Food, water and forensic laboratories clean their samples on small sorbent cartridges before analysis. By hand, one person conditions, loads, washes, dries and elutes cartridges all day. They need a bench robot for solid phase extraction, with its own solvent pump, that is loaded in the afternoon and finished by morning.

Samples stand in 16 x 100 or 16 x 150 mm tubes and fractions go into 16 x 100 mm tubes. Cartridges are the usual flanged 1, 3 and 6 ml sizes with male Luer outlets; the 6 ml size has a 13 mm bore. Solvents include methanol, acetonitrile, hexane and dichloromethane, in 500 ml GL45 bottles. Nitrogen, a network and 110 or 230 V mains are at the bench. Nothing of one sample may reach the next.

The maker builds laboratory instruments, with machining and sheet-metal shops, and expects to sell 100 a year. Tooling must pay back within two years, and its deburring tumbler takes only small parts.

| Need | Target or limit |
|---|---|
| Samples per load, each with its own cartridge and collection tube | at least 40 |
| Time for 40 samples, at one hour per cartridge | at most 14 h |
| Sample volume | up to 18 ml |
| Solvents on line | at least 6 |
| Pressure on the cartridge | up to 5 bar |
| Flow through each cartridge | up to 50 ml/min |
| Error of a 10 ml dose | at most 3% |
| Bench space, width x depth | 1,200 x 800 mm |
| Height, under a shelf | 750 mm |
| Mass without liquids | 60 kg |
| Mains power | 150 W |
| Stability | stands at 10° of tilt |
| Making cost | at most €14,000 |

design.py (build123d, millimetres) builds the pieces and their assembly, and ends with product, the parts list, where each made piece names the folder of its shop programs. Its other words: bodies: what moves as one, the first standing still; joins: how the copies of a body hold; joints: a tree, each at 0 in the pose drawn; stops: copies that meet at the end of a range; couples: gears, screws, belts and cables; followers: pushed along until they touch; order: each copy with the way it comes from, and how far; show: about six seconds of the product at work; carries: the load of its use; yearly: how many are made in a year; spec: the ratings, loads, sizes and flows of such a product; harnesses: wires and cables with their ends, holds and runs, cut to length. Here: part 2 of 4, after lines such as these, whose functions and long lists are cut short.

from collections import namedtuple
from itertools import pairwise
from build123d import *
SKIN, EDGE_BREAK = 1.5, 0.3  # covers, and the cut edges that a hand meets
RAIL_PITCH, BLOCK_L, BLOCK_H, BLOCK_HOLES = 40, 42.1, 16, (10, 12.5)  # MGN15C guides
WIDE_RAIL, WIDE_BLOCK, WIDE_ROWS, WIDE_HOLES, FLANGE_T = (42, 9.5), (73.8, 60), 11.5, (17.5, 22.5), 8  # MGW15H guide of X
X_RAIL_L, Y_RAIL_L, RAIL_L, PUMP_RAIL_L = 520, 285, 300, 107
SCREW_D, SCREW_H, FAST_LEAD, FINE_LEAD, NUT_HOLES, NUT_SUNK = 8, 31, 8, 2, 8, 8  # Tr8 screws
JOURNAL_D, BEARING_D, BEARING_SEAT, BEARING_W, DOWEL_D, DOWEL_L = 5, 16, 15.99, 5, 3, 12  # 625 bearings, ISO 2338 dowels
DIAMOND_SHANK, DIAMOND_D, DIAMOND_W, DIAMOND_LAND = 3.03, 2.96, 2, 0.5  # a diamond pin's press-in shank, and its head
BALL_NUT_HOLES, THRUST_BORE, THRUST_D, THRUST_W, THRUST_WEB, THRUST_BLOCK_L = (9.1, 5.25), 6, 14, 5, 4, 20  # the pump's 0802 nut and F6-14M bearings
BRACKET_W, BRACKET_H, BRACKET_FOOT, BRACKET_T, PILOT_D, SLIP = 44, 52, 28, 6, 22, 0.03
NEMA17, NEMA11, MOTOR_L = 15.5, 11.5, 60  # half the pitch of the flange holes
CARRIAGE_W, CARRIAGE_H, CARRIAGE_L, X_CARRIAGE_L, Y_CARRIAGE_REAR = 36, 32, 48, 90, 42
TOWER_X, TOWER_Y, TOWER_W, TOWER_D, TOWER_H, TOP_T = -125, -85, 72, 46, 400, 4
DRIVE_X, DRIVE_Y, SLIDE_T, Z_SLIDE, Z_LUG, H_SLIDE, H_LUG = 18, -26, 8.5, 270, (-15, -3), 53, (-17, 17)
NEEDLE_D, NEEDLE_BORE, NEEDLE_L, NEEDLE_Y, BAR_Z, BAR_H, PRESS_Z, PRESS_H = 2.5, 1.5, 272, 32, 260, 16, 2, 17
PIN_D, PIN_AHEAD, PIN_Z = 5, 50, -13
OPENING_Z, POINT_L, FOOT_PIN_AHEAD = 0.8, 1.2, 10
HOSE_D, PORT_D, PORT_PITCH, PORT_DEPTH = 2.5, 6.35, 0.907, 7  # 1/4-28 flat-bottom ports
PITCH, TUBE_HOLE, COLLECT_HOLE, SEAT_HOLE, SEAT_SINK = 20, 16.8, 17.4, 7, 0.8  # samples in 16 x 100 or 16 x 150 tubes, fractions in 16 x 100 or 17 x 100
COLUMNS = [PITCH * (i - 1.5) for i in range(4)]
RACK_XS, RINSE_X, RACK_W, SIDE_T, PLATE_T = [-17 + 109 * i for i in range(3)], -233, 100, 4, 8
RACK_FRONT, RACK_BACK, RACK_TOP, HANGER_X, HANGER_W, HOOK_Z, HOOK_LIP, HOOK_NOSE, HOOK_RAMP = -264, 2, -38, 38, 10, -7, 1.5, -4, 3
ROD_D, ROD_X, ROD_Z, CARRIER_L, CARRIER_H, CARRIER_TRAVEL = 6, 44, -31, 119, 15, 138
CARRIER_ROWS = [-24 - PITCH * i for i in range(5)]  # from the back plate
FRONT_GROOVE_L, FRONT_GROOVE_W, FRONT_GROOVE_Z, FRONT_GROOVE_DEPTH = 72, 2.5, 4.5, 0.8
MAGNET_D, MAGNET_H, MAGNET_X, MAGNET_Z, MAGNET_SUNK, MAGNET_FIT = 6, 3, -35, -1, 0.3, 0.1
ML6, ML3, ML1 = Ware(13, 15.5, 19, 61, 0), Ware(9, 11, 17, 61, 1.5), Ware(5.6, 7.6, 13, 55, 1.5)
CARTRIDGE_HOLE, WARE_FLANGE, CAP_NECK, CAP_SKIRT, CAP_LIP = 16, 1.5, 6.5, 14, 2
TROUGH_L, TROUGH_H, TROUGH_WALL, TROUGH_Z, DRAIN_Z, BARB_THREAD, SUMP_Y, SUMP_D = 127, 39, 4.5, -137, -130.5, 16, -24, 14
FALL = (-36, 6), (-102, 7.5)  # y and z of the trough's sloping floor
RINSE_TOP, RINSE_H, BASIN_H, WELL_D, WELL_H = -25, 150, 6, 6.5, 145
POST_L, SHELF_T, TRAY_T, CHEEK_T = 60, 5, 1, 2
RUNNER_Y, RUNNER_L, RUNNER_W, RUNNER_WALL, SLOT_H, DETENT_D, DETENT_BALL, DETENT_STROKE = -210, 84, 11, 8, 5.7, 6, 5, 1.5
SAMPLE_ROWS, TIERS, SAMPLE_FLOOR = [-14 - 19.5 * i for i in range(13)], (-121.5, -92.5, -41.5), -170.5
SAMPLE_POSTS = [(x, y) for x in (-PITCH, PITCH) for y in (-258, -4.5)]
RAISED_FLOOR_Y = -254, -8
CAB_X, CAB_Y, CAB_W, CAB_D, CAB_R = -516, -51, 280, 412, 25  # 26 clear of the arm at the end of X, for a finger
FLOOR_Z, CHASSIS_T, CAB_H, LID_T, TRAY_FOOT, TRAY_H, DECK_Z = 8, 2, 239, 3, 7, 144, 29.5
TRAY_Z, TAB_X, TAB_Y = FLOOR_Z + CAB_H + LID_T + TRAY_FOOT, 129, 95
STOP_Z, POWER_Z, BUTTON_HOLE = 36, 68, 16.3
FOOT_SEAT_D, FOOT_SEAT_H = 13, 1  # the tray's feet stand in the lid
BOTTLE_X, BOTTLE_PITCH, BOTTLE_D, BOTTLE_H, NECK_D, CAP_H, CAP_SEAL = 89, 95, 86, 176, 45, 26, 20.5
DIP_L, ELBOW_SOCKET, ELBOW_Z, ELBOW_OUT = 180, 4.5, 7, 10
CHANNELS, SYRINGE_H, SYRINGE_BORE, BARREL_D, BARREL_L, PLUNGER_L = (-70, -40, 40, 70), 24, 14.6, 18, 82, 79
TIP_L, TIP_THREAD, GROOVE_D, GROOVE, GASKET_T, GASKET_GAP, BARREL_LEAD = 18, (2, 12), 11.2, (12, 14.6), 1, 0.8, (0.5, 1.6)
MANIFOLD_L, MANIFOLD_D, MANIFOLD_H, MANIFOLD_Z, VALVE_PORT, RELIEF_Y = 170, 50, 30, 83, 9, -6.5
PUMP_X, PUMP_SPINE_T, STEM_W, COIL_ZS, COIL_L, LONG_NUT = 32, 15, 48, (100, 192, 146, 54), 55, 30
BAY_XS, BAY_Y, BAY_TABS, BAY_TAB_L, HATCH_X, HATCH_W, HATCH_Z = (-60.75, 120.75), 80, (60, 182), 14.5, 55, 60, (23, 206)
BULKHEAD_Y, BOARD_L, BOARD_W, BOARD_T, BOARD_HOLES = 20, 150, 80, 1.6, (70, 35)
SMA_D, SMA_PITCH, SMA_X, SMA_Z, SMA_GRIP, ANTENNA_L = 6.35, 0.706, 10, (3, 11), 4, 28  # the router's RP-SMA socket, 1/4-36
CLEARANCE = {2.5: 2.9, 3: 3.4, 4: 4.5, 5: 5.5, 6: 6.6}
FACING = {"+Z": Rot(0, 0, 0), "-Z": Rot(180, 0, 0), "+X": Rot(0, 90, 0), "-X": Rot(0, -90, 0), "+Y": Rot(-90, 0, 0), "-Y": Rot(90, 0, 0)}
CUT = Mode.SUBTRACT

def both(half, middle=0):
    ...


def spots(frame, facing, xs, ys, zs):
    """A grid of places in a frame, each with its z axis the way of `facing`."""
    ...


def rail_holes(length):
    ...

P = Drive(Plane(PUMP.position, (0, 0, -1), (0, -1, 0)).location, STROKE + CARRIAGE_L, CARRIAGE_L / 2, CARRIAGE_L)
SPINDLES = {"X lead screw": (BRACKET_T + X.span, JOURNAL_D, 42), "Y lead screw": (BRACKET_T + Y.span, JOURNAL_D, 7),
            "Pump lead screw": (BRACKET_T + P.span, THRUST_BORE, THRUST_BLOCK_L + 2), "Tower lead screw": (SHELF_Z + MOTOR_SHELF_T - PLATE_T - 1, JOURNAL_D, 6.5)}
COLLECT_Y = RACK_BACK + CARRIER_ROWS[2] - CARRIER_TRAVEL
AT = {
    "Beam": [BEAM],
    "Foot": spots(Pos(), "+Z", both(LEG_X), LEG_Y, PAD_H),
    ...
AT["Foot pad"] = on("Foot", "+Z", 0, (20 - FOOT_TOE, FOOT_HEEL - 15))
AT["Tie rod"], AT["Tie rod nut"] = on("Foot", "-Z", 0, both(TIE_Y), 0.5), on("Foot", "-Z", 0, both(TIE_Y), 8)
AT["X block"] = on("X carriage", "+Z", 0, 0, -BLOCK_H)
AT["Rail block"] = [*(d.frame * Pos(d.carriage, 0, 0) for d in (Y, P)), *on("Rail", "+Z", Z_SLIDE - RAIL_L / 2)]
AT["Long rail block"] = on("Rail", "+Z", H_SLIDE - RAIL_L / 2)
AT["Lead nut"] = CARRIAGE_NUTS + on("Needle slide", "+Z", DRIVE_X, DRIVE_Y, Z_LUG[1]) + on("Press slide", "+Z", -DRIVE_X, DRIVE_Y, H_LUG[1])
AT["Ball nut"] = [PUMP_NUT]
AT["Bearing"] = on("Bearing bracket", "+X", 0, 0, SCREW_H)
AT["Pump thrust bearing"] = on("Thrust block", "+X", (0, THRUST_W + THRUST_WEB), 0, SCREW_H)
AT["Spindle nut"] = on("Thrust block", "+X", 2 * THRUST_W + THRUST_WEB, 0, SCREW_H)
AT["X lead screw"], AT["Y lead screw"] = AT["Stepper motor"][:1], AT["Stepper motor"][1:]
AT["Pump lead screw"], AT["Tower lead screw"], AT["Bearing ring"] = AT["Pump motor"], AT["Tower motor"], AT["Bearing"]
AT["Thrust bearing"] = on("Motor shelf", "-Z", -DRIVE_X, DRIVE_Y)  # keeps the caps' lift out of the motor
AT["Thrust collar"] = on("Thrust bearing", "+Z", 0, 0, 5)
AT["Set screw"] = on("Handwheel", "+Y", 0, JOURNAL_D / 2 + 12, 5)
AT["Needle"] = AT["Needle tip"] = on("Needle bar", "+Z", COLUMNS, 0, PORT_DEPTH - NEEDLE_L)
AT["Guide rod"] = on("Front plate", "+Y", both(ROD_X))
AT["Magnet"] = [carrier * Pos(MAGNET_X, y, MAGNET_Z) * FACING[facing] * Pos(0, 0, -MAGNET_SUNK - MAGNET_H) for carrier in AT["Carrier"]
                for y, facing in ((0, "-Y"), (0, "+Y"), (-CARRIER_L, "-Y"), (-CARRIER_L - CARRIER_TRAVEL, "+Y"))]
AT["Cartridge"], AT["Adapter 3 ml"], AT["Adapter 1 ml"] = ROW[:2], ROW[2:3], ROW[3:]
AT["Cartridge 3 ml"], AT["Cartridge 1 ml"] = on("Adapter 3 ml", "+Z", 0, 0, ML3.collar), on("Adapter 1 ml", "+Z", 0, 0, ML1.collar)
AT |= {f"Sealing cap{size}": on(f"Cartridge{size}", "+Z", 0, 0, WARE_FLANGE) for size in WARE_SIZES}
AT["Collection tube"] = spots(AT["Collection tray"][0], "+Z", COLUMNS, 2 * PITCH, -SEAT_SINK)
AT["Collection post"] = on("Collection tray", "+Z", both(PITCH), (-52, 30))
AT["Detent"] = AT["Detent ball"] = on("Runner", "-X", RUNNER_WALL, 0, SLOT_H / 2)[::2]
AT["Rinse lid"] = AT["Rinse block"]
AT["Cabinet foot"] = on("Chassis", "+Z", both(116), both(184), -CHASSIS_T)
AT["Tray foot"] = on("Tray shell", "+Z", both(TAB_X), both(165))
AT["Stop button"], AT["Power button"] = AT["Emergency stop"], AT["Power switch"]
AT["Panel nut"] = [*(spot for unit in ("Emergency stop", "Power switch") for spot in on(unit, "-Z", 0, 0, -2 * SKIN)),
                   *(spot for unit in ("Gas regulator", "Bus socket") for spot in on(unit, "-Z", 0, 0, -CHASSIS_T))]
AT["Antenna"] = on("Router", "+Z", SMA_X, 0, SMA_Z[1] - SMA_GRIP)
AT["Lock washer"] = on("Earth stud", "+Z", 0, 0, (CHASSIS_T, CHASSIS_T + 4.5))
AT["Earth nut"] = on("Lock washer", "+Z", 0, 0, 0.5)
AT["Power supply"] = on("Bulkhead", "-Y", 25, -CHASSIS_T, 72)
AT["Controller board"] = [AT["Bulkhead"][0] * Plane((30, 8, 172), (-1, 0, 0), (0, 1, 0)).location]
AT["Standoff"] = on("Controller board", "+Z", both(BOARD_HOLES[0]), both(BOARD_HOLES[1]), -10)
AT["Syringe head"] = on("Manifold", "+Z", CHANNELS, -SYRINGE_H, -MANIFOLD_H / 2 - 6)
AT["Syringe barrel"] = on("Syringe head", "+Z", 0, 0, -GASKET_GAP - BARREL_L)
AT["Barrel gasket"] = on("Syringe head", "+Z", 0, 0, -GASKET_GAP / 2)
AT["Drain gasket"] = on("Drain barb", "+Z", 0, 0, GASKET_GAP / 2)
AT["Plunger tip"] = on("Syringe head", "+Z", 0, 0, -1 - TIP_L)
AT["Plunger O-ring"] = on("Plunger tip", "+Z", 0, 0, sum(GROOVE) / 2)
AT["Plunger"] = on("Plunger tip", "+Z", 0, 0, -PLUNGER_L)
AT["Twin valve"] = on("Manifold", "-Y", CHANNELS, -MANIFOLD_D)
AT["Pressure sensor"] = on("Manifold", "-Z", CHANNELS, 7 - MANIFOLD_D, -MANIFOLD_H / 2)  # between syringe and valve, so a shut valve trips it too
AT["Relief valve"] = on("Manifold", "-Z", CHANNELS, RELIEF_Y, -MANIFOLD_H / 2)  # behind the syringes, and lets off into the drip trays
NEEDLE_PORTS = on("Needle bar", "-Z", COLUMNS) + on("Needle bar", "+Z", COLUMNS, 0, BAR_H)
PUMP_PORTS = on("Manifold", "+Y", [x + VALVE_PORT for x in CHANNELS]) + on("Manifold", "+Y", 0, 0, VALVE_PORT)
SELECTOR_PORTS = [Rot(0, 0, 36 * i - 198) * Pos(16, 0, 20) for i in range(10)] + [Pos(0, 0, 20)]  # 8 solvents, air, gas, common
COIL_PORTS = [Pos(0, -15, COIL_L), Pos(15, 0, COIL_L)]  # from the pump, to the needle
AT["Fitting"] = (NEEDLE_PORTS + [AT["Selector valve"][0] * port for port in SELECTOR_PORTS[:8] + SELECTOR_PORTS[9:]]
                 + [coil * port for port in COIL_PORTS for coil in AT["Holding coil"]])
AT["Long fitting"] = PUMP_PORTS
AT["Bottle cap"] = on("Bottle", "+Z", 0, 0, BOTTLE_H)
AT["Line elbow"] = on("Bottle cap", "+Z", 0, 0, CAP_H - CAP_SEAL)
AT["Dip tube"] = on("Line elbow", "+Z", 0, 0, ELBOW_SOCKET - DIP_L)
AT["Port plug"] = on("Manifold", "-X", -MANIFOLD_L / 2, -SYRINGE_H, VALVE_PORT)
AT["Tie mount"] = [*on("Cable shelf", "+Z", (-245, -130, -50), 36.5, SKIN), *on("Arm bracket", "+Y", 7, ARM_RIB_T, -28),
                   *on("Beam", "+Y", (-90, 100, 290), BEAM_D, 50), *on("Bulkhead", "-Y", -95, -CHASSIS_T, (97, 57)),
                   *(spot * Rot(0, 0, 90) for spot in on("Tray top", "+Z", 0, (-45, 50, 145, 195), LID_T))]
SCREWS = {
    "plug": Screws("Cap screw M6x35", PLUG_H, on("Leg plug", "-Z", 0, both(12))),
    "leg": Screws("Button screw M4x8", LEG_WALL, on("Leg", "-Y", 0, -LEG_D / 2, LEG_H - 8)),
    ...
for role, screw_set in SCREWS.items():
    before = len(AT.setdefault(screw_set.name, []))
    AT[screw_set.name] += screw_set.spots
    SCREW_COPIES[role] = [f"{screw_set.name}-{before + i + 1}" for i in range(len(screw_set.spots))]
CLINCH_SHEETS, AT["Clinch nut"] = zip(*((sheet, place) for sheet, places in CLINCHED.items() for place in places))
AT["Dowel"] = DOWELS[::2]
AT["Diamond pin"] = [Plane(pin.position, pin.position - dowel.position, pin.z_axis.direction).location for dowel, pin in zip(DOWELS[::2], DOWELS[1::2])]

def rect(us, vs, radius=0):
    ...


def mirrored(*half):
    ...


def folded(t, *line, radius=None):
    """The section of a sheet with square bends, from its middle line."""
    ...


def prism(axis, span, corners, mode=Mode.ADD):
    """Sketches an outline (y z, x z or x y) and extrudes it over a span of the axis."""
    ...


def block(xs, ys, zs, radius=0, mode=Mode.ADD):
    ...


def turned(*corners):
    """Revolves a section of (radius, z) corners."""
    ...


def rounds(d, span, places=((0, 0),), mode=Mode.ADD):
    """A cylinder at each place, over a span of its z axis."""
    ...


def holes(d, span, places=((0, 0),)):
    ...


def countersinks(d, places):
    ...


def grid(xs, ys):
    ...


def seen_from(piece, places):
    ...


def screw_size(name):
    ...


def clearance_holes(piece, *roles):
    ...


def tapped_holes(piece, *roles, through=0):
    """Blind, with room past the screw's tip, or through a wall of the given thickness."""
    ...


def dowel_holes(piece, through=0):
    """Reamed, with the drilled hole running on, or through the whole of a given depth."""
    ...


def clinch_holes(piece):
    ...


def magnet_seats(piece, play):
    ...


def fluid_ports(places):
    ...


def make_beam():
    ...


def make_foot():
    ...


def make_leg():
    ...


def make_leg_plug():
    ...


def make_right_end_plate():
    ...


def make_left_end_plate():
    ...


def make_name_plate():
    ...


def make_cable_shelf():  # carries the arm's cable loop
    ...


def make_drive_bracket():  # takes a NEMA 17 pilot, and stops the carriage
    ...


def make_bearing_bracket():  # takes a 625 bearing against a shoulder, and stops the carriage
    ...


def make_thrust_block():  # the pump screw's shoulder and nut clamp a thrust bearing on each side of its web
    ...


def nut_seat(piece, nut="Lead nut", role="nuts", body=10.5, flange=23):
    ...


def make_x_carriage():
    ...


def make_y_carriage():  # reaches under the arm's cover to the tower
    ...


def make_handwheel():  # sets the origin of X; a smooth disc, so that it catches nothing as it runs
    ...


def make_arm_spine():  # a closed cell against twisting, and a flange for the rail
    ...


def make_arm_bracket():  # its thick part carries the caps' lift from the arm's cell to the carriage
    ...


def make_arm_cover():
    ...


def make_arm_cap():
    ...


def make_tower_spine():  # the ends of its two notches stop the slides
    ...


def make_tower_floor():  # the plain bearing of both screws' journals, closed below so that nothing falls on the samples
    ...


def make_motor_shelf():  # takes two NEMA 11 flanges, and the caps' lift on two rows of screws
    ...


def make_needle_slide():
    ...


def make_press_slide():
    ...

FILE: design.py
def make_needle_bar():  # four unions: a needle is clamped below, its line above
    with BuildPart() as bar:
        block(both(TOWER_W / 2), (BLOCK_H + SLIDE_T - NEEDLE_Y, 7), (0, BAR_H), 3)
        fluid_ports(seen_from("Needle bar", NEEDLE_PORTS))
        holes(NEEDLE_BORE, (0, BAR_H), grid(COLUMNS, [0]))
        clearance_holes("Needle bar", "needle bar")
    return bar.part


def make_press_foot():  # short lands guide the needles; with the foot right down over the rinse station, the needles' openings flush them
    with BuildPart() as foot:
        block(both(TOWER_W / 2 + 2), (-17.5, 7), (0, PRESS_H), 3)
        block(both(13), (-15.5, -5), (PRESS_H, H_SLIDE + H_LUG[0] - PRESS_Z), 2)
        holes(NEEDLE_D + 0.2, (0, PRESS_H), grid(COLUMNS, [0]))
        holes(NEEDLE_D + 3, (0, PRESS_H - 3), grid(COLUMNS, [0]))
        holes(PIN_D, (0, H_SLIDE), [(0, -FOOT_PIN_AHEAD)])
        clearance_holes("Press foot", "press foot")
    return foot.part


def make_needle():
    with BuildPart() as needle:
        turned(*rect((NEEDLE_BORE / 2, NEEDLE_D / 2), (0, NEEDLE_L)))
        holes(0.8, both(NEEDLE_D), spots(Pos(), "+X", 0, 0, OPENING_Z))  # side opening
    return needle.part


def make_needle_tip():
    with BuildPart() as tip:
        turned((0, -POINT_L), (0.5, -POINT_L), (NEEDLE_D / 2, -0.2), (NEEDLE_D / 2, 0), (0, 0))
    return tip.part


def make_tower_cover():
    side = (TOWER_W - SKIN) / 2
    with BuildPart() as cover:
        prism("Z", (0, TOWER_H), folded(SKIN, *mirrored((side, 0), (side, SKIN / 2 - TOWER_D))))
        clearance_holes("Tower cover", "tower cover")
    return cover.part


def make_tower_top():
    with BuildPart() as top:
        block(both(TOWER_W / 2), (-TOWER_D, 1), (0, TOP_T), 3)
        holes(16, (0, TOP_T), [(0, DRIVE_Y)])  # M16 x 1.5
        clearance_holes("Tower top", "tower top")
    return top.part


# Racks. Each hangs by two ears on hooks, and its tail bears up against the beam.

TAIL = [(35, -146, 6), (88, -57, 20), (88, 0), (78, 0), (76, -2), (0, -2)]
TAIL_HOLE = 80, -33


def make_hanger():  # its nose is ramped and tapered to find the window
    front, rear, lip, half = RACK_BACK - 0.2, RACK_BACK + PLATE_T + 0.2, HOOK_Z + HOOK_LIP, HANGER_W / 2
    with BuildPart() as hanger:
        prism("X", both(half), [(HOOK_NOSE, -14), (70, -14), (70, 0), (rear, 0), (rear, HOOK_Z), (front, HOOK_Z), (front, lip),
                                (HOOK_NOSE + HOOK_RAMP, lip), (HOOK_NOSE, lip - HOOK_RAMP)])
        prism("Z", (-14, 0), mirrored((half - 2, HOOK_NOSE), (half, 0), (half, 70)), Mode.INTERSECT)
        clearance_holes("Hanger", "hangers")
    return hanger.part


def make_back_plate():  # the left window narrows onto its hanger, and locates the rack sideways
    top = HOOK_Z + 3
    with BuildPart() as plate:
        prism("Y", (0, PLATE_T), mirrored((RACK_W / 2, -144), (RACK_W / 2, top, 2), (HANGER_X - 11, top, 2), (HANGER_X - 11, -24, 6)))
        for x, play in zip(both(HANGER_X), (0.1, 0.6)):
            window = mirrored((6.5, -19, 1.5), (6.5, HOOK_Z - 5), (HANGER_W / 2 + play, HOOK_Z - 1), (HANGER_W / 2 + play, HOOK_Z))
            prism("Y", (0, PLATE_T), [(x + u, *rest) for u, *rest in window], CUT)
        magnet_seats("Back plate", MAGNET_FIT)
        holes(16, (0, PLATE_T), seen_from("Back plate", AT["Drain barb"]))
        holes(ROD_D + 0.1, (0, 300), seen_from("Back plate", AT["Guide rod"]))
        clearance_holes("Back plate", "troughs")
        tapped_holes("Back plate", "rack back")
    return plate.part


def side_plate(piece, side):
    span = (0, side * SIDE_T)
    with BuildPart() as plate:
        prism("X", span, [(RACK_FRONT, -157, 2), (-175, -157, 10), (-146, -146, 10), *TAIL, (0, RACK_TOP, 10), (RACK_FRONT, RACK_TOP, 2)])
        prism("X", span, [(-226, -127, 8), (-165, -127, 10), (-149, -115, 10), (-149, -56, 20), (-205, -56, 25), (-226, -80, 20)], CUT)
        prism("X", span, [(-117, -127, 6), (-68, -127, 10), (-30, -92, 15), (-30, -56, 8), (-117, -56, 14)], CUT)
        holes(3.4, span, spots(Pos(), "+X", 0, *TAIL_HOLE))
        clearance_holes(piece, "rack back", "rack front", "runners")
    return plate.part


def make_left_side_plate():
    return side_plate("Left side plate", -1)


def make_right_side_plate():
    return side_plate("Right side plate", 1)


def make_front_plate():
    with BuildPart() as plate:
        prism("Y", (-PLATE_T, 0), mirrored((RACK_W / 2, -35), (RACK_W / 2, 6, 5), (32, 6, 6), (20, -3.5, 8)))
        magnet_seats("Front plate", MAGNET_FIT)
        clearance_holes("Front plate", "rods")
        tapped_holes("Front plate", "rack front")
    return plate.part


def make_guide_rod():
    with BuildPart() as rod:
        rounds(ROD_D, (0, CARRIER_TRAVEL + CARRIER_L + PLATE_T))
        tapped_holes("Guide rod", "rods")
    return rod.part


def make_carrier():  # cartridges hang by their flanges, the small sizes in adapters; the head's pins enter the small holes
    half, ledge, deck = RACK_W / 2 - 0.5, RACK_W / 2 + SIDE_T - 1, CARRIER_H - 7
    with BuildPart() as carrier:
        block(both(half), (-CARRIER_L, 0), (-6, CARRIER_H - 6), 2)
        prism("Z", (-6, -1), mirrored((half, -3), (half, -12, 10), (ledge, -20, 4), (ledge, -CARRIER_L, 2)))  # lands on the side plates under pressure
        block(both(40), (-CARRIER_L - 10, -10), (deck, CARRIER_H), 6, CUT)
        for d, mouth, xs, ahead in ((CARTRIDGE_HOLE, 1, COLUMNS, 0), (PIN_D + 0.8, 2.7, 0, FOOT_PIN_AHEAD)):
            places = spots(Pos(), "+Z", xs, [y - ahead for y in CARRIER_ROWS], deck)
            holes(d, (-CARRIER_H, 0), places)
            countersinks(d + mouth, places)
        holes(ROD_D + 0.3, (-CARRIER_L, 0), spots(Pos(), "+Y", both(ROD_X), 0, 0))
        magnet_seats("Carrier", -2 * MAGNET_FIT)
        with BuildSketch(Plane.XZ.offset(CARRIER_L)), Locations((0, FRONT_GROOVE_Z)):
            SlotCenterToCenter(FRONT_GROOVE_L, FRONT_GROOVE_W)
        extrude(amount=-FRONT_GROOVE_DEPTH, mode=CUT)
    return carrier.part


def make_adapter(ware):
    bore, body = ware.barrel / 2 + 0.25, CARTRIDGE_HOLE / 2 - 0.1
    with BuildPart() as adapter:
        turned((bore, -12), (body - 0.8, -12), (body, -11.2), (body, 0), (ML6.flange / 2, 0), (ML6.flange / 2, ware.collar), (bore, ware.collar))
    return adapter.part


def make_trough():  # its floor falls to a sump, from which the barb leaves below the floor
    half = RACK_W / 2 - 0.5
    inside, front = both(half - TROUGH_WALL), 5 - TROUGH_L
    (low_y, low), (high_y, high) = FALL
    with BuildPart() as trough:
        block(both(half), (-TROUGH_L, 0), (0, TROUGH_H), 3)
        block(inside, (front, -BARB_THREAD), (low, TROUGH_H), 9, CUT)
        prism("X", inside, [(low_y, low), (high_y, high), (front, high), (front, low)])
        holes(SUMP_D, (2, low), [(0, SUMP_Y)])
        holes(8, (SUMP_Y, 0), seen_from("Trough", AT["Drain barb"]))
        tapped_holes("Trough", "troughs")
    return trough.part


def make_runner():  # the slot's mouths are flared; a collection rack that is offered too high butts against its end with shelf or tray
    end = RUNNER_L / 2
    with BuildPart() as runner:
        block((0, RUNNER_W), both(end), (-20, 12))
        prism("X", (RUNNER_WALL, RUNNER_W), mirrored((end - 10, 0), (end, -3.5), (end, SLOT_H + 3.5), (end - 10, SLOT_H)), CUT)
        holes(DETENT_D, both(RUNNER_W), seen_from("Runner", AT["Detent"]))
        tapped_holes("Runner", "runners", through=RUNNER_W)
    return runner.part


COLLECTION_HOLES = grid(COLUMNS, [y - CARRIER_ROWS[2] for y in CARRIER_ROWS])


def make_collection_shelf():
    nose, half, notch = RACK_W / 2 - 4, RACK_W / 2 - RUNNER_WALL - 0.4, RUNNER_Y - COLLECT_Y
    with BuildPart() as shelf:
        prism("Z", (0, SHELF_T), [*mirrored((nose, -56, 1), (nose, -53, 1), (half, -53, 1), (half, RACK_BACK - TROUGH_L - COLLECT_Y, 4)), (0, -72, 110)])
        prism("Z", (0, SHELF_T), [(-half, notch - 2.2), (2.2 - half, notch, 1.5), (-half, notch + 2.2)], CUT)  # the detent's notch
        holes(COLLECT_HOLE, (0, SHELF_T), COLLECTION_HOLES)
        clearance_holes("Collection shelf", "post heads")
    return shelf.part


def make_collection_tray():
    half, front, rear, rim = 43.5, -59.5, 52.5, 29
    with BuildPart() as tray:
        prism("Y", (front + 2, rear - 2), folded(TRAY_T, *mirrored((half, rim), (half, -0.5))))
        prism("X", both(half - 2), folded(TRAY_T, (front, rim), (front, -0.5), (rear, -0.5), (rear, rim)))
        holes(SEAT_HOLE, (-TRAY_T, 0), COLLECTION_HOLES)  # these centre the tubes' round ends
        clearance_holes("Collection tray", "post feet")
    return tray.part


def make_collection_post():
    with BuildPart() as post:
        rounds(ROD_D, (0, POST_L))
        tapped_holes("Collection post", "post feet", "post heads")
    return post.part


def make_sample_side():
    with BuildPart() as side:
        prism("X", (0, SKIN), [(RACK_FRONT + 1, SAMPLE_FLOOR - 3, 2), (0, SAMPLE_FLOOR - 3, 6), *TAIL, (0, RACK_TOP, 10), (RACK_FRONT + 1, RACK_TOP, 2)])
        prism("X", (0, SKIN), [(-254, -88, 2), (-140, -88, 6), (-140, -48, 6), (-222, -48, 6)], CUT)
        prism("X", (0, SKIN), rect((-120, -30), (-88, -52), 6), CUT)
        prism("X", (0, SKIN), rect((RAISED_FLOOR_Y[0] - 0.3, RAISED_FLOOR_Y[1] + 0.3), both(1.1, TIERS[0] + 1.5 * SKIN)), CUT)  # for the raised floor
        clearance_holes("Sample side", "sample rack")
    return side.part


def make_sample_floor():
    with BuildPart() as floor:
        block(both(RACK_W / 2), (RACK_FRONT + 1, 0), (0, SKIN), 2)
        holes(4.2, (0, SKIN), SAMPLE_POSTS)
    return floor.part


def make_sample_shelf():
    with BuildPart() as shelf:
        add(make_sample_floor())
        holes(TUBE_HOLE, (0, SKIN), grid(COLUMNS, SAMPLE_ROWS))
    return shelf.part


def make_raised_floor():  # lies on the lowest shelf for tubes of 100; it is drawn out sideways for tubes of 150
    with BuildPart() as floor:
        block((-RACK_W / 2 - SKIN - 3, RACK_W / 2 + SKIN), RAISED_FLOOR_Y, (0, SKIN), 2)
        holes(SEAT_HOLE, (0, SKIN), grid(COLUMNS, SAMPLE_ROWS))
    return floor.part


def make_sample_post():
    with BuildPart() as post:
        rounds(4, (0, TIERS[-1] + SKIN - SAMPLE_FLOOR))
    return post.part


def make_rinse_cheek():
    with BuildPart() as cheek:
        prism("X", (0, CHEEK_T), [(0, -146, 2), *TAIL])
        clearance_holes("Rinse cheek", "rinse cheeks")
    return cheek.part


WELLS = grid(COLUMNS, [TOWER_Y + NEEDLE_Y - RACK_BACK - PITCH * i for i in range(2)])
RINSE_DRAIN_Y = WELLS[0][1] - FOOT_PIN_AHEAD  # the foot's pin enters the drain when the foot is down over the first wells


def make_rinse_block():  # the wells overflow round the needles into a basin, which drains to the rear
    with BuildPart() as rinse:
        block(both(45), (-97, 0), (-RINSE_H, 0))
        block(both(39), (-89, -14), (-BASIN_H, 0), 8, CUT)
        holes(WELL_D, (-WELL_H, 0), WELLS)  # deeper than a sample of 20 ml
        holes(10, (DRAIN_Z - RINSE_TOP - 4, 0), [(0, RINSE_DRAIN_Y)])
        holes(8, (-BARB_THREAD - 2, 0), seen_from("Rinse block", AT["Drain barb"]))
        holes(6.8, (RINSE_DRAIN_Y, 0), seen_from("Rinse block", AT["Drain barb"]))
        tapped_holes("Rinse block", "troughs", "rinse lid")
    return rinse.part


def make_rinse_lid():
    with BuildPart() as lid:
        block(both(47), (-99, 0), (0, LID_T), 2)
        holes(9, (0, LID_T), WELLS + grid(COLUMNS, [WELLS[0][1] + PITCH]) + [(0, RINSE_DRAIN_Y)])
        clearance_holes("Rinse lid", "rinse lid")
    return lid.part


def make_sealing_cap(ware=ML6):  # its bead seals in the cartridge, and pressure tightens its lip on the needle; the foot bears on its neck, which is also the grip
    r, top, lip = ware.bore / 2, CAP_NECK - ware.collar, NEEDLE_D / 2 - 0.1
    neck, inner, end = min(6, r + 1), max(1.7, r - 1.6), -CAP_SKIRT - CAP_LIP
    with BuildPart() as cap:
        turned((r + 2, 0), (r + 1.95, 1.2), (neck, 1.2, 0.4), (neck - 0.1, top), (neck - 1, top), (inner, 0), (inner - 0.1, -11), (1.35, -12), (1.3, -CAP_SKIRT),
               (lip, end + 1), (lip, end), (lip + 0.85, end), (lip + 1, -CAP_SKIRT), (r - 0.4, -CAP_SKIRT), (r - 0.1, -10.5),
               (r + 0.1, -9.3), (r + 0.1, -8.5), (r - 0.09, -7.5), (r - 0.01, 0))
    return cap.part


# Pump module

def plan(inset):
    """The cabinet's outline from above."""
    return mirrored((CAB_W / 2 - inset, CAB_D / 2), (CAB_W / 2 - inset, inset - CAB_D / 2, CAB_R - inset))


def wrap(inset, height):
    """A sheet round the front and both sides."""
    side, front = CAB_W / 2 - inset - SKIN / 2, inset + SKIN / 2 - CAB_D / 2
    prism("Z", (0, height), folded(SKIN, *mirrored((side, CAB_D / 2), (side, front)), radius=CAB_R - inset - SKIN))


def shell(height):
    wrap(0, height)
    flanges = [(both(175), 0, 1), *((both(14, y), height, -1) for y in both(TAB_Y))]
    for side in both(1):
        x = side * (CAB_W - SKIN) / 2
        for (start, end), z, up in flanges:
            block(both(SKIN, x), (start - SKIN, end + SKIN), (z, z + 4 * up), mode=CUT)
            prism("Y", (start, end), folded(SKIN, (x, z + 4 * up), (x, z + up * SKIN / 2), (side * (TAB_X - 7), z + up * SKIN / 2)))


def make_cabinet_shell():
    with BuildPart() as cabinet:
        shell(CAB_H)
        clinch_holes("Cabinet shell")
        holes(BUTTON_HOLE, (-5, 0), seen_from("Cabinet shell", AT["Emergency stop"] + AT["Power switch"]))
    return cabinet.part


def make_tray_shell():
    with BuildPart() as tray:
        shell(TRAY_H)
        clinch_holes("Tray shell")
    return tray.part


def make_tray_trim():
    with BuildPart() as trim:
        wrap(-SKIN, 26)
        prism("Y", both(5, -CAB_D / 2), mirrored((86, 13, 8), (103, 26), (103, 30)), CUT)
    return trim.part


def make_cabinet_trim():
    with BuildPart() as trim:
        add(make_tray_trim())
        prism("Y", (-CAB_D / 2 - SKIN, -CAB_D / 2), mirrored((32, 5), (32, 13), (12, 13, 16), (12, 75, 11.5)))
        holes(BUTTON_HOLE, (-5, 0), seen_from("Cabinet trim", AT["Emergency stop"] + AT["Power switch"]))
    return trim.part


def make_chassis():
    wall, top = (CAB_D - CHASSIS_T) / 2, CAB_H - CHASSIS_T / 2
    with BuildPart() as chassis:
        prism("Z", (-CHASSIS_T, 0), plan(2))
        block(both(CAB_W), (wall - 10, CAB_D), (-CHASSIS_T, 0), mode=CUT)
        prism("X", both(CAB_W / 2 - 2), folded(CHASSIS_T, (wall - 10, -CHASSIS_T / 2), (wall, -CHASSIS_T / 2), (wall, top), (wall - 20, top)))
        clearance_holes("Chassis", "shell", "bulkhead", "selector", "router", "pump", "bay", "coils")
        clinch_holes("Chassis")
        for x in both(HATCH_X, PUMP_X):  # the syringes are changed through these
            prism("Y", both(CHASSIS_T, wall), rect(both(HATCH_W / 2, x), [z - FLOOR_Z for z in HATCH_Z], 2), CUT)
        holes(CLEARANCE[3], both(12), seen_from("Chassis", SCREWS["hatches"].spots[1::2]))
        for d, places in ((43, AT["Selector valve"]), (BUTTON_HOLE, AT["Gas regulator"] + AT["Bus socket"]), (4, AT["Earth stud"]), (10, PUMP_PORTS)):
            holes(d, both(20), seen_from("Chassis", places))
        for unit, width, height in (("Mains inlet", 27.5, 31.5), ("Router", 37, 17)):
            with Locations(*seen_from("Chassis", AT[unit])):
                Box(width, height, 6, mode=CUT)
        holes(8, (-CHASSIS_T, 0), grid(range(-90, 91, 20), (-50, -30)))  # air for the supply comes in here
        holes(4.5, both(CHASSIS_T), spots(Pos(), "+Y", list(range(-130, -81, 8)), wall, (172, 180, 227)))  # and leaves here
    return chassis.part


def make_bulkhead():  # carries the supply and the board
    half = CHASSIS_T / 2
    with BuildPart() as bulkhead:
        prism("X", both(110), folded(CHASSIS_T, (-22, half), (-half, half), (-half, CAB_H - half), (-22, CAB_H - half)))
        clinch_holes("Bulkhead")
        clearance_holes("Bulkhead", "supply")
        holes(4.2, (0, CHASSIS_T), seen_from("Bulkhead", AT["Standoff"]))
        holes(3, (-CHASSIS_T, 0), seen_from("Bulkhead", AT["Tie mount"]))
    return bulkhead.part


def make_pump_bay():  # walls the wet parts off from floor to lid; its edges are caulked
    (left, right), rear = BAY_XS, CAB_D / 2 - CHASSIS_T
    with BuildPart() as bay:
        prism("Z", (0, CAB_H), folded(SKIN, (left, rear), (left, BAY_Y), (right, BAY_Y), (right, rear)))
        for x, side in zip(BAY_XS, both(1)):
            for z in BAY_TABS:
                block(both(SKIN, x), (rear - 4, rear), both(8 + SKIN, z), mode=CUT)
                prism("Z", both(8, z), folded(SKIN, (x, rear - 4), (x, rear - SKIN / 2), (x + side * BAY_TAB_L, rear - SKIN / 2)))
        under = CAB_H - CHASSIS_T - 0.2  # its sides follow the chassis' bends
        prism("X", both(CAB_W), [(rear - 2.5, 0), (rear, 0), (rear, 2.5)], CUT)
        prism("X", both(CAB_W), [(rear - 19.5, CAB_H), (rear - 19.5, under), (rear - 2.5, under), (rear, under - 2.5), (rear, CAB_H)], CUT)
        clinch_holes("Pump bay")
        holes(6.4, both(SKIN), seen_from("Pump bay", AT["Lead grommet"]))
    return bay.part


def make_pump_hatch():  # its slots air the bay and show the syringes
    with BuildPart() as hatch:
        prism("Y", (0, SKIN), rect(both(HATCH_W / 2 + 2), (HATCH_Z[0] - 11, HATCH_Z[1] + 12), 3))
        with BuildSketch(Plane.XZ), Locations((0, sum(HATCH_Z) / 2)), GridLocations(10, 92, 4, 2):
            SlotOverall(84, 5, rotation=90)
        extrude(amount=-SKIN, mode=CUT)
        clearance_holes("Pump hatch", "hatches")
    return hatch.part


def make_drip_tray():  # 50 ml, under two syringes and their valves; it lifts out through the hatch
    with BuildPart() as tray:
        block(both(HATCH_W / 2 - 1), (-116, 0), (0, 11), 4)
        block(both(HATCH_W / 2 - 3), (-114, -2), (2, 11), 7, CUT)
    return tray.part


def make_cabinet_lid():
    with BuildPart() as lid:
        prism("Z", (0, LID_T), plan(0))
        clearance_holes("Cabinet lid", "lid")
        holes(FOOT_SEAT_D, (-TRAY_FOOT - FOOT_SEAT_H, 0), seen_from("Cabinet lid", AT["Tray foot"]))
    return lid.part


def make_controller_board():
    with BuildPart() as board:
        block(both(BOARD_L / 2), both(BOARD_W / 2), (0, BOARD_T))
        holes(3.2, (0, BOARD_T), grid(both(BOARD_HOLES[0]), both(BOARD_HOLES[1])))
    return board.part


def make_pump_spine():  # a tee, which leaves the syringes open to the rear
    (low, high), end = both(MANIFOLD_H / 2, MANIFOLD_Z), MANIFOLD_L / 2 + 2
    with BuildPart() as spine:
        prism("Y", (0, PUMP_SPINE_T), mirrored((STEM_W / 2, -P.span - THRUST_BLOCK_L, 3), (STEM_W / 2, low, 4), (end, low, 3), (end, high + 2, 3)))
        holes(9, (0, PUMP_SPINE_T), seen_from("Pump spine", PUMP_PORTS))
        tapped_holes("Pump spine", "pump rail", "brackets", "thrust block", "pump", "coils", "hatches", through=CHASSIS_T + PUMP_SPINE_T)
        dowel_holes("Pump spine", through=PUMP_SPINE_T)
        clearance_holes("Pump spine", "manifold")
    return spine.part


def make_plunger_yoke():
    end, half, wing = CARRIAGE_L / 2, CARRIAGE_W / 2, CHANNELS[-1] + 8
    with BuildPart() as yoke:
        side = [(-end, half, 2), (end - 12, half, 8), (end - 12, wing, 2), (end, wing, 2)]
        prism("Z", (0, CARRIAGE_H), side + [(u, -v, r) for u, v, r in reversed(side)])
        nut_seat("Plunger yoke", "Ball nut", "ball nut", 14.5, 27.5)
        clearance_holes("Plunger yoke", "yoke", "plungers")
    return yoke.part


def make_manifold():  # each valve joins its syringe to the solvent gallery, to its needle, or to both for gas
    valves = seen_from("Manifold", AT["Twin valve"])
    with BuildPart() as manifold:
        block(both(MANIFOLD_L / 2), (-MANIFOLD_D, 0), both(MANIFOLD_H / 2))
        underside = spots(Pos(), "-Z", CHANNELS, -SYRINGE_H, -MANIFOLD_H / 2) + seen_from("Manifold", AT["Pressure sensor"] + AT["Relief valve"])
        fluid_ports(underside + seen_from("Manifold", PUMP_PORTS + AT["Port plug"]))
        holes(2.8, (-MANIFOLD_L / 2 - CHANNELS[-1] - 2, 0), seen_from("Manifold", AT["Port plug"]))  # gallery
        holes(2.2, (-SYRINGE_H, 0), seen_from("Manifold", PUMP_PORTS[4:]))
        holes(2.2, (-MANIFOLD_D, 0), seen_from("Manifold", PUMP_PORTS[:4]))
        holes(2.2, (SYRINGE_H - MANIFOLD_D, 0), [valve * Pos(0, VALVE_PORT) for valve in valves])
        holes(2.4, (SYRINGE_H - MANIFOLD_D - 1.5, 0), valves)
        holes(2, (-MANIFOLD_D - RELIEF_Y - 1, 0), valves)  # on to the relief valves
        holes(1.8, (-MANIFOLD_H / 2, 0), underside)
        tapped_holes("Manifold", "manifold", "valves")
    return manifold.part


def make_syringe_head():  # knurled; its 1/4-28 nose seals on the port's floor
    with BuildPart() as head:
        turned((0.9, 0), (9.15, 0), (9.15, -10), (11, -10), (11, 4), (10, 5), (2.5, 5), (2.5, 7), (PORT_D / 2, 7), (PORT_D / 2, 10.8),
               (2.5, 11.5), (2.5, 6 + PORT_DEPTH), (0.9, 6 + PORT_DEPTH))
    return head.part


def make_syringe_barrel():  # 10 ml over the stroke; both mouths are cones of 17 degrees (ISO 3601-2), so the O-ring is led in whichever end is glued
    bore, (flare, lead) = SYRINGE_BORE / 2, BARREL_LEAD
    with BuildPart() as barrel:
        turned((bore + flare, 0), (BARREL_D / 2, 0), (BARREL_D / 2, BARREL_L), (bore + flare, BARREL_L), (bore, BARREL_L - lead), (bore, lead))
    return barrel.part


def make_plunger():
    start, top = (PLUNGER_L + z for z in TIP_THREAD)
    with BuildPart() as plunger:
        turned((0, 0), (4, 0), (4, PLUNGER_L), (1.9, PLUNGER_L), (1.9, start), (2.5, start), (2.5, top - 0.6), (1.9, top), (0, top))
        tapped_holes("Plunger", "plungers")
    return plunger.part


def make_plunger_tip():  # runs free in the glass, and squeezes its O-ring by 15%
    land, root = SYRINGE_BORE / 2 - 0.08, GROOVE_D / 2
    with BuildPart() as tip:
        turned((0, 0), (land - 0.5, 0), (land, 0.5), (land, GROOVE[0]), (root, GROOVE[0]), (root, GROOVE[1]), (land, GROOVE[1]),
               (land, TIP_L - 0.8), (land - 0.4, TIP_L), (0, TIP_L))
        holes(5, (0, TIP_THREAD[1] + 1.5))
        holes(4.2, (0, TIP_THREAD[1] + 3))
    return tip.part


def make_tray_deck():  # welded in all round, so that it holds a spill
    wall = (CAB_D - SKIN) / 2
    with BuildPart() as deck:
        prism("Z", (-SKIN, 0), plan(SKIN + 0.1))
        block(both(CAB_W), (wall - 10, CAB_D), (-SKIN, 0), mode=CUT)
        prism("X", both(CAB_W / 2 - SKIN - 0.1), folded(SKIN, (wall - 10, -SKIN / 2), (wall, -SKIN / 2), (wall, TRAY_H - DECK_Z - 4)))
    return deck.part


def make_tray_top():
    with BuildPart() as top:
        prism("Z", (0, LID_T), plan(0))
        holes(BOTTLE_D + 3, (0, BOTTLE_H), seen_from("Tray top", AT["Bottle"]))
        holes(3, (-LID_T, 0), seen_from("Tray top", AT["Tie mount"]))
        clearance_holes("Tray top", "tray top")
    return top.part


BOTTLE_OUTSIDE = [(0, 0), (BOTTLE_D / 2, 0, 9), (BOTTLE_D / 2, 116, 16), (19, 147, 5), (19, 153), (NECK_D / 2, 157), (NECK_D / 2, BOTTLE_H)]
BOTTLE_INSIDE = [(0, 4), (BOTTLE_D / 2 - 3, 4, 6), (BOTTLE_D / 2 - 3, 115, 13), (15, 146, 8), (15, BOTTLE_H)]


def make_bottle():  # 500 ml, GL45 neck
    with BuildPart() as bottle:
        turned(*BOTTLE_OUTSIDE, *reversed(BOTTLE_INSIDE))
    return bottle.part


def make_bottle_cap():  # GL45; z = 0 is its sealing ring on the rim
    top = CAP_H - CAP_SEAL
    with BuildPart() as cap:
        turned((0, top), (25.5, top, 1), (25.8, 3 - CAP_SEAL), (26.95, 2 - CAP_SEAL), (27, -CAP_SEAL), (NECK_D / 2, -CAP_SEAL), (NECK_D / 2, 3, 0.8),
               (18.8, 3, 0.8), (18.5, 0), (17.3, 0), (17, 3, 0.8), (0, 3))
        with BuildSketch(Plane.XY.offset(2 - CAP_SEAL)), PolarLocations(25.6, 24):
            Rectangle(2, 2.4)
        extrude(amount=CAP_H - 3.5, taper=1)
        holes(HOSE_D + 0.3, (0, CAP_H))  # it turns round the dip tube
        holes(1, (0, CAP_H), [(0, -8)])  # vent
    return cap.part


def make_dip_tube():  # hangs by its elbow on the cap, and bends as the cap is taken off
    with BuildPart() as tube:
        turned(*rect((NEEDLE_BORE / 2, HOSE_D / 2), (0, DIP_L)))
    return tube.part


# Bought parts

def make_screw(name):
    d, length = screw_size(name)
    head = {"Cap": [(d / 2, 0), ({2.5: 2.25, 3: 2.75, 4: 3.5, 5: 4.25, 6: 5}[d], 0), ({2.5: 2.25, 3: 2.75, 4: 3.5, 5: 4.25, 6: 5}[d], d)],
            "Button": [(d / 2, 0), (0.95 * d, 0), (0.87 * d, 0.22 * d), (0.4 * d, 0.55 * d)],
            "Flat": [(d / 2, -0.62 * d), (1.12 * d, 0)]}[name.split()[0]]
    top = head[-1][1]
    with BuildPart() as screw:
        turned((0, -length), (d / 2, -length), *head, (0, top))
        hexagon(0.65 * d, (top - 0.45 * d, top), CUT)
    return screw.part


def hexagon(across, span, mode=Mode.ADD):
    with BuildSketch(Plane.XY.offset(span[0])) as section:
        RegularPolygon(across / 2, 6, major_radius=False)
    extrude(section.sketch, span[1] - span[0], mode=mode)


def make_round(*steps, bore=0):
    """A plain round part from its (diameter, from, to) steps."""
    with BuildPart() as part:
        for d, *span in steps:
            rounds(d, span)
        if bore:
            holes(bore, both(100))
    return part.part


def make_o_ring(bore, cord):
    with BuildPart() as ring:
        Torus((bore + cord) / 2, cord / 2)
    return ring.part


def make_earth_tab():
    with BuildPart() as tab:
        block(both(4), both(4), (0, 0.8))
        block(both(3.15), both(0.4), (0, 10))
    return tab.part


def make_nut(d, across, height):
    with BuildPart() as nut:
        hexagon(across, (0, height))
        holes(d, (0, height))
    return nut.part


def make_lock_nut():
    with BuildPart() as nut:
        add(make_nut(THRUST_BORE, 10, 5.2))
        add(make_round((9, 5.2, 7), bore=THRUST_BORE))
    return nut.part


def rail_section(width=15, height=10, play=0):
    half = width / 2 + play
    return mirrored((half, 0), (half, height - 4), (half - 1, height - 3), (half, height - 2), (half, height + play))


def make_x_rail():
    with BuildPart() as rail:
        prism("X", both(X_RAIL_L / 2), rail_section(*WIDE_RAIL))
        clearance_holes("X rail", "x rail")
    return rail.part

def make_x_block():
    with BuildPart() as runner:
        block(both(WIDE_BLOCK[0] / 2), both(WIDE_BLOCK[1] / 2), (3.4, BLOCK_H))
        prism("X", both(X_CARRIAGE_L / 2), rail_section(*WIDE_RAIL, SLIP), CUT)
        holes(4, (BLOCK_H - 4.5, BLOCK_H), grid(*map(both, WIDE_HOLES)))
    return runner.part


def make_rail(length):
    with BuildPart() as rail:
        prism("X", both(length / 2), rail_section())
        holes(3.5, (0, 10), grid(rail_holes(length), [0]))
        holes(6, (5.5, 10), grid(rail_holes(length), [0]))
    return rail.part


def make_rail_block(length, half_pitches):
    with BuildPart() as runner:
        block(both(length / 2), both(16), (4, BLOCK_H))
        prism("X", both(length), rail_section(play=SLIP), CUT)
        holes(3, (BLOCK_H - 4.5, BLOCK_H), grid(*map(both, half_pitches)))
    return runner.part


def make_spindle(name):
    shoulder, journal, length = SPINDLES[name]
    return make_round((SCREW_D, -20, shoulder), (journal, shoulder, shoulder + length))


END_SOCKET, SIDE_SOCKET = Pos(0, 0, -MOTOR_L) * FACING["-Z"], Pos(-21, 0, 12 - MOTOR_L) * FACING["-X"] * Rot(0, 0, 90)


def socket(place, width=13):
    with Locations(place):
        Box(width, 6.2, 11, mode=CUT)


def make_motor(size, half_pitch, thread, plug):
    with BuildPart() as motor:
        block(both(size / 2), both(size / 2), (-MOTOR_L, 0), 2)
        rounds(PILOT_D - 0.04, (0, 1.8))
        holes(SCREW_D + 0.06, (-20, 2))
        holes(thread, (-5, 0), grid(both(half_pitch), both(half_pitch)))
        socket(plug)
    return motor.part


def make_lead_nut():
    with BuildPart() as nut:
        add(make_round((22, 0, 3.5), (10.2, -11.5, 0), bore=SCREW_D))
        holes(3.5, (0, 3.5), grid(both(NUT_HOLES), [0]))
    return nut.part


def make_ball_nut():
    with BuildPart() as nut:
        add(make_round((27, 0, 4), (14, -12, 0), bore=SCREW_D))
        block(both(14), both(9), both(12), mode=Mode.INTERSECT)
        holes(3.4, (0, 4), grid(*map(both, BALL_NUT_HOLES)))
    return nut.part


def make_conduit_elbow():
    with BuildPart() as elbow:
        with BuildLine(Plane.YZ):
            FilletPolyline((0, -TOP_T), (0, 16), (34, 16), radius=13)
        with BuildSketch(Plane.XY.offset(-TOP_T)):
            Circle(8)
            Circle(6.7, mode=CUT)
        sweep()
        add(make_round((19, 0, 2.5), bore=15))
        with Locations(Pos(0, 22, 16) * FACING["+Y"]):
            add(make_round((19, 0, 12), bore=15))
    return elbow.part


def make_tie_mount():
    with BuildPart() as mount:
        block(both(4), both(5), (0, 4.5), 1)
        block(both(2), both(5), (1.5, 3), mode=CUT)
        rounds(3, (-4, 0))
    return mount.part


def make_detent_ball():
    with BuildPart() as ball, Locations((0, 0, DETENT_BALL / 2 - DETENT_STROKE)):
        Sphere(DETENT_BALL / 2)
    return ball.part


def make_pointed_pin(length):
    with BuildPart() as pin:
        turned((0, 0), (0.5, 0), (PIN_D / 2 - 0.01, 3), (PIN_D / 2 - 0.01, length), (0, length))
    return pin.part


def make_diamond_pin():  # its narrow lands let the distance of the two holes stray by 0.09
    r, shank, neck = DIAMOND_D / 2, DIAMOND_SHANK / 2, DOWEL_L / 2
    with BuildPart() as pin:
        turned((0, neck), (r, neck), (r, DOWEL_L - 1), (r - 0.3, DOWEL_L), (0, DOWEL_L))
        prism("Z", (neck, DOWEL_L), mirrored((DIAMOND_LAND / 2, -r), (DIAMOND_W / 2, 0), (DIAMOND_LAND / 2, r)), Mode.INTERSECT)
        turned((0, 0), (shank - 0.3, 0), (shank, 0.3), (shank, neck), (0, neck))
    return pin.part


def make_fitting(length):
    return make_round((5, -PORT_DEPTH, -5), (PORT_D, -5, 3), (8, 3, length), bore=HOSE_D)


def make_line_elbow():
    outlet = spots(Pos(), "+Y", 0, 0, ELBOW_Z)
    with BuildPart() as elbow:
        rounds(6, (0, ELBOW_Z + 3))
        rounds(5, (0, ELBOW_OUT), outlet)
        holes(HOSE_D, (0, ELBOW_SOCKET))
        holes(1.6, (0, ELBOW_Z + 1))
        holes(1.5, (0, ELBOW_OUT), outlet)
    return elbow.part


def make_holding_coil():
    with BuildPart() as coil:
        add(make_round((44, 0, 2), (43, 2, COIL_L - 9), (44, COIL_L - 9, COIL_L)))
        fluid_ports(COIL_PORTS)
        clearance_holes("Holding coil", "coils")
    return coil.part


def make_drain_barb():  # for hose of 6 mm bore
    with BuildPart() as barb:
        turned((2.2, -BARB_THREAD), (4, -BARB_THREAD), (4, GASKET_GAP), (6, GASKET_GAP), (6, 11), (3, 11), (3, 17), (3.6, 17), (3, 22), (3.6, 22), (2.8, 27), (2.2, 27))
    return barb.part


def make_test_tube(length):
    with BuildPart() as tube:
        turned((0, 0), (8, 0, 7.9), (8, length), (7, length), (7, 1, 6.9), (0, 1))
    return tube.part


def make_cartridge(ware):  # with a male Luer outlet
    bore, barrel, flange, end = ware.bore / 2, ware.barrel / 2, ware.flange / 2, -ware.length
    with BuildPart() as cartridge:
        turned((bore, WARE_FLANGE), (flange, WARE_FLANGE), (flange, 0), (barrel, 0), (barrel, end), (2.25, end - 1), (1.98, end - 10),
               (1, end - 10), (1, end + 0.5), (bore, end + 1))
    return cartridge.part


def make_pad(d, height):
    with BuildPart() as pad:
        turned((0, 0), (d / 2, 0), (0.42 * d, -height), (0, -height))
    return pad.part


def make_gas_regulator():
    with BuildPart() as regulator:
        add(make_round((16, -12, 0), (28, 0, 26), (20, 26, 44)))
        rounds(8, both(22), spots(Pos(), "+Y", 0, 0, 16))  # push-in ports
        holes(HOSE_D, both(22), spots(Pos(), "+Y", 0, 0, 16))
    return regulator.part


def make_stop_button():
    with BuildPart() as button:
        turned((0, -4), (6, -4), (6, 6), (12, 6), (12, 12, 1), (10, 13), (9.5, 20, 2), (0, 20))
    return button.part


def make_switch(length=28):  # 16 mm panel switch
    with BuildPart() as switch:
        add(make_round((19, 0, 2), (16, -length, 0)))
        holes(12.1, (-8, 2))
        for x in both(4):
            block(both(0.25, x), both(1.4), (-length - 7, -length))
    return switch.part


def make_mains_inlet():  # IEC C14
    with BuildPart() as inlet:
        block(both(22), both(17), (0, 3), 4)
        block(both(13.5), both(15.5), (-22, 0), 1)
        prism("Z", (-14, 3), mirrored((12.2, 4), (12.2, -7), (7, -12.5)), CUT)
        for x, y, tip in ((-7, -2, -2), (7, -2, -2), (0, -6, 1)):
            block(both(1, x), both(2, y), (-14, tip))
            block(both(0.4, x), both(2.4, y), (-30, -22))
        clearance_holes("Mains inlet", "inlet")
    return inlet.part


def make_power_supply():
    with BuildPart() as supply:
        block((-66, 79.5), both(48.5), (0, 30))
        block((-79.5, -66), both(48.5), (0, 18))  # terminal strip
        holes(3, (0, 5), grid(both(39), [0]))
    return supply.part


def make_selector_valve():
    with BuildPart() as valve:
        block(both(25), both(25), (-75, 0), 4)
        rounds(42, (0, 20))
        fluid_ports(SELECTOR_PORTS)
        holes(1.5, (-12, 0), SELECTOR_PORTS)
        with Locations(SELECTOR_PORTS[0] * Pos(-8, 0, -12)):
            Box(17.5, 1.5, 1.5, mode=CUT)  # the rotor's groove
        holes(3, (-5, 0), grid(both(20), both(20)))
        socket(Pos(0, 0, -75))
    return valve.part


def make_router():
    with BuildPart() as router:
        block(both(28), both(13), (-70, 0), 2)
        block(both(18), both(8), (0, 3))
        block((-16, -4), both(5.5), (-12, 3), mode=CUT)  # RJ45
        rounds(SMA_D, SMA_Z, [(SMA_X, 0)])
        holes(3, (-5, 0), grid(both(24), [0]))
        socket(Pos(0, 0, -70))
    return router.part


def make_antenna():  # stands outside the steel cabinet
    with BuildPart() as antenna:
        turned((0, 0), (4, 0), (4, ANTENNA_L, 2), (0, ANTENNA_L))
        holes(SMA_D, (0, SMA_GRIP))
    return antenna.part


def make_twin_valve():
    with BuildPart() as valve:
        block(both(13), both(13), (0, 10), 2)
        rounds(13, (10, 34), [(-5.5, 5.5), (5.5, -5.5)])
        block(both(5.8), both(5.8), (10, 34))
        holes(2, (0, 3), [(0, 0), (VALVE_PORT, 0), (0, VALVE_PORT)])
        block((0, VALVE_PORT), both(1), (2, 4), mode=CUT)  # open from syringe to needle
        clearance_holes("Twin valve", "valves")
        socket(Pos(0, 0, 34), 10.2)
    return valve.part


def brushed(sheet, t=SKIN):
    """A thin sheet, too large to tumble, with its edges broken on both faces; the small holes of clinch nuts and screws stay square."""
    rims = [edge for edge in sheet.edges() if abs(edge.length - t) > 0.001]
    return chamfer([edge for edge in rims if not edge.is_closed or edge.radius > 2.2], EDGE_BREAK)


def copies(name, piece):
    return [place * piece for place in AT[name]]


def screws(name):
    return copies(name, make_screw(name))


if __name__ == "__main__":
    assembly = Compound(children=[
        *copies("Beam", make_beam()),  # Beam
        *copies("Foot", make_foot()),  # Foot
        *copies("Leg", make_leg()),  # Leg
        *copies("Leg plug", make_leg_plug()),  # Leg plug
        *copies("Right end plate", make_right_end_plate()),  # Right end plate
        *copies("Left end plate", make_left_end_plate()),  # Left end plate
        *copies("Name plate", make_name_plate()),  # Name plate
        *copies("Cable shelf", brushed(make_cable_shelf())),  # Cable shelf
        *copies("Drive bracket", make_drive_bracket()),  # Drive bracket
        *copies("Bearing bracket", make_bearing_bracket()),  # Bearing bracket
        *copies("Thrust block", make_thrust_block()),  # Thrust block
        *copies("X carriage", make_x_carriage()),  # X carriage
        *copies("Y carriage", make_y_carriage()),  # Y carriage
        *copies("Handwheel", make_handwheel()),  # Handwheel
        *copies("Arm spine", make_arm_spine()),  # Arm spine
        *copies("Arm bracket", make_arm_bracket()),  # Arm bracket
        *copies("Arm cover", brushed(make_arm_cover())),  # Arm cover
        *copies("Arm cap", make_arm_cap()),  # Arm cap
        *copies("Tower spine", make_tower_spine()),  # Tower spine
        *copies("Tower floor", make_tower_floor()),  # Tower floor
        *copies("Motor shelf", make_motor_shelf()),  # Motor shelf
        *copies("Needle slide", make_needle_slide()),  # Needle slide
        *copies("Press slide", make_press_slide()),  # Press slide
        *copies("Needle bar", make_needle_bar()),  # Needle bar
        *copies("Press foot", make_press_foot()),  # Press foot
        *copies("Needle", make_needle()),  # Needle
        *copies("Needle tip", make_needle_tip()),  # Needle tip
        *copies("Tower cover", brushed(make_tower_cover())),  # Tower cover
        *copies("Tower top", make_tower_top()),  # Tower top
        *copies("Hanger", make_hanger()),  # Hanger
        *copies("Back plate", make_back_plate()),  # Back plate
        *copies("Left side plate", make_left_side_plate()),  # Left side plate
        *copies("Right side plate", make_right_side_plate()),  # Right side plate
        *copies("Front plate", make_front_plate()),  # Front plate
        *copies("Guide rod", make_guide_rod()),  # Guide rod
        *copies("Carrier", make_carrier()),  # Carrier
        *copies("Trough", make_trough()),  # Trough
        *copies("Runner", make_runner()),  # Runner
        *copies("Collection shelf", make_collection_shelf()),  # Collection shelf
        *copies("Collection tray", make_collection_tray()),  # Collection tray
        *copies("Collection post", make_collection_post()),  # Collection post
        *copies("Sample side", brushed(make_sample_side())),  # Sample side
        *copies("Sample floor", brushed(make_sample_floor())),  # Sample floor
        *copies("Sample shelf", brushed(make_sample_shelf())),  # Sample shelf
        *copies("Raised floor", brushed(make_raised_floor())),  # Raised floor
        *copies("Sample post", make_sample_post()),  # Sample post
        *copies("Rinse cheek", make_rinse_cheek()),  # Rinse cheek
        *copies("Rinse block", make_rinse_block()),  # Rinse block
        *copies("Rinse lid", make_rinse_lid()),  # Rinse lid
        *copies("Sealing cap", make_sealing_cap()),  # Sealing cap
        *copies("Sealing cap 3 ml", make_sealing_cap(ML3)),  # Sealing cap 3 ml
        *copies("Sealing cap 1 ml", make_sealing_cap(ML1)),  # Sealing cap 1 ml
        *copies("Adapter 3 ml", make_adapter(ML3)),  # Adapter 3 ml
        *copies("Adapter 1 ml", make_adapter(ML1)),  # Adapter 1 ml
        *copies("Cabinet shell", brushed(make_cabinet_shell())),  # Cabinet shell
        *copies("Tray shell", brushed(make_tray_shell())),  # Tray shell
        *copies("Tray trim", brushed(make_tray_trim())),  # Tray trim
        *copies("Cabinet trim", brushed(make_cabinet_trim())),  # Cabinet trim
        *copies("Chassis", brushed(make_chassis(), CHASSIS_T)),  # Chassis
        *copies("Bulkhead", make_bulkhead()),  # Bulkhead
        *copies("Pump bay", make_pump_bay()),  # Pump bay
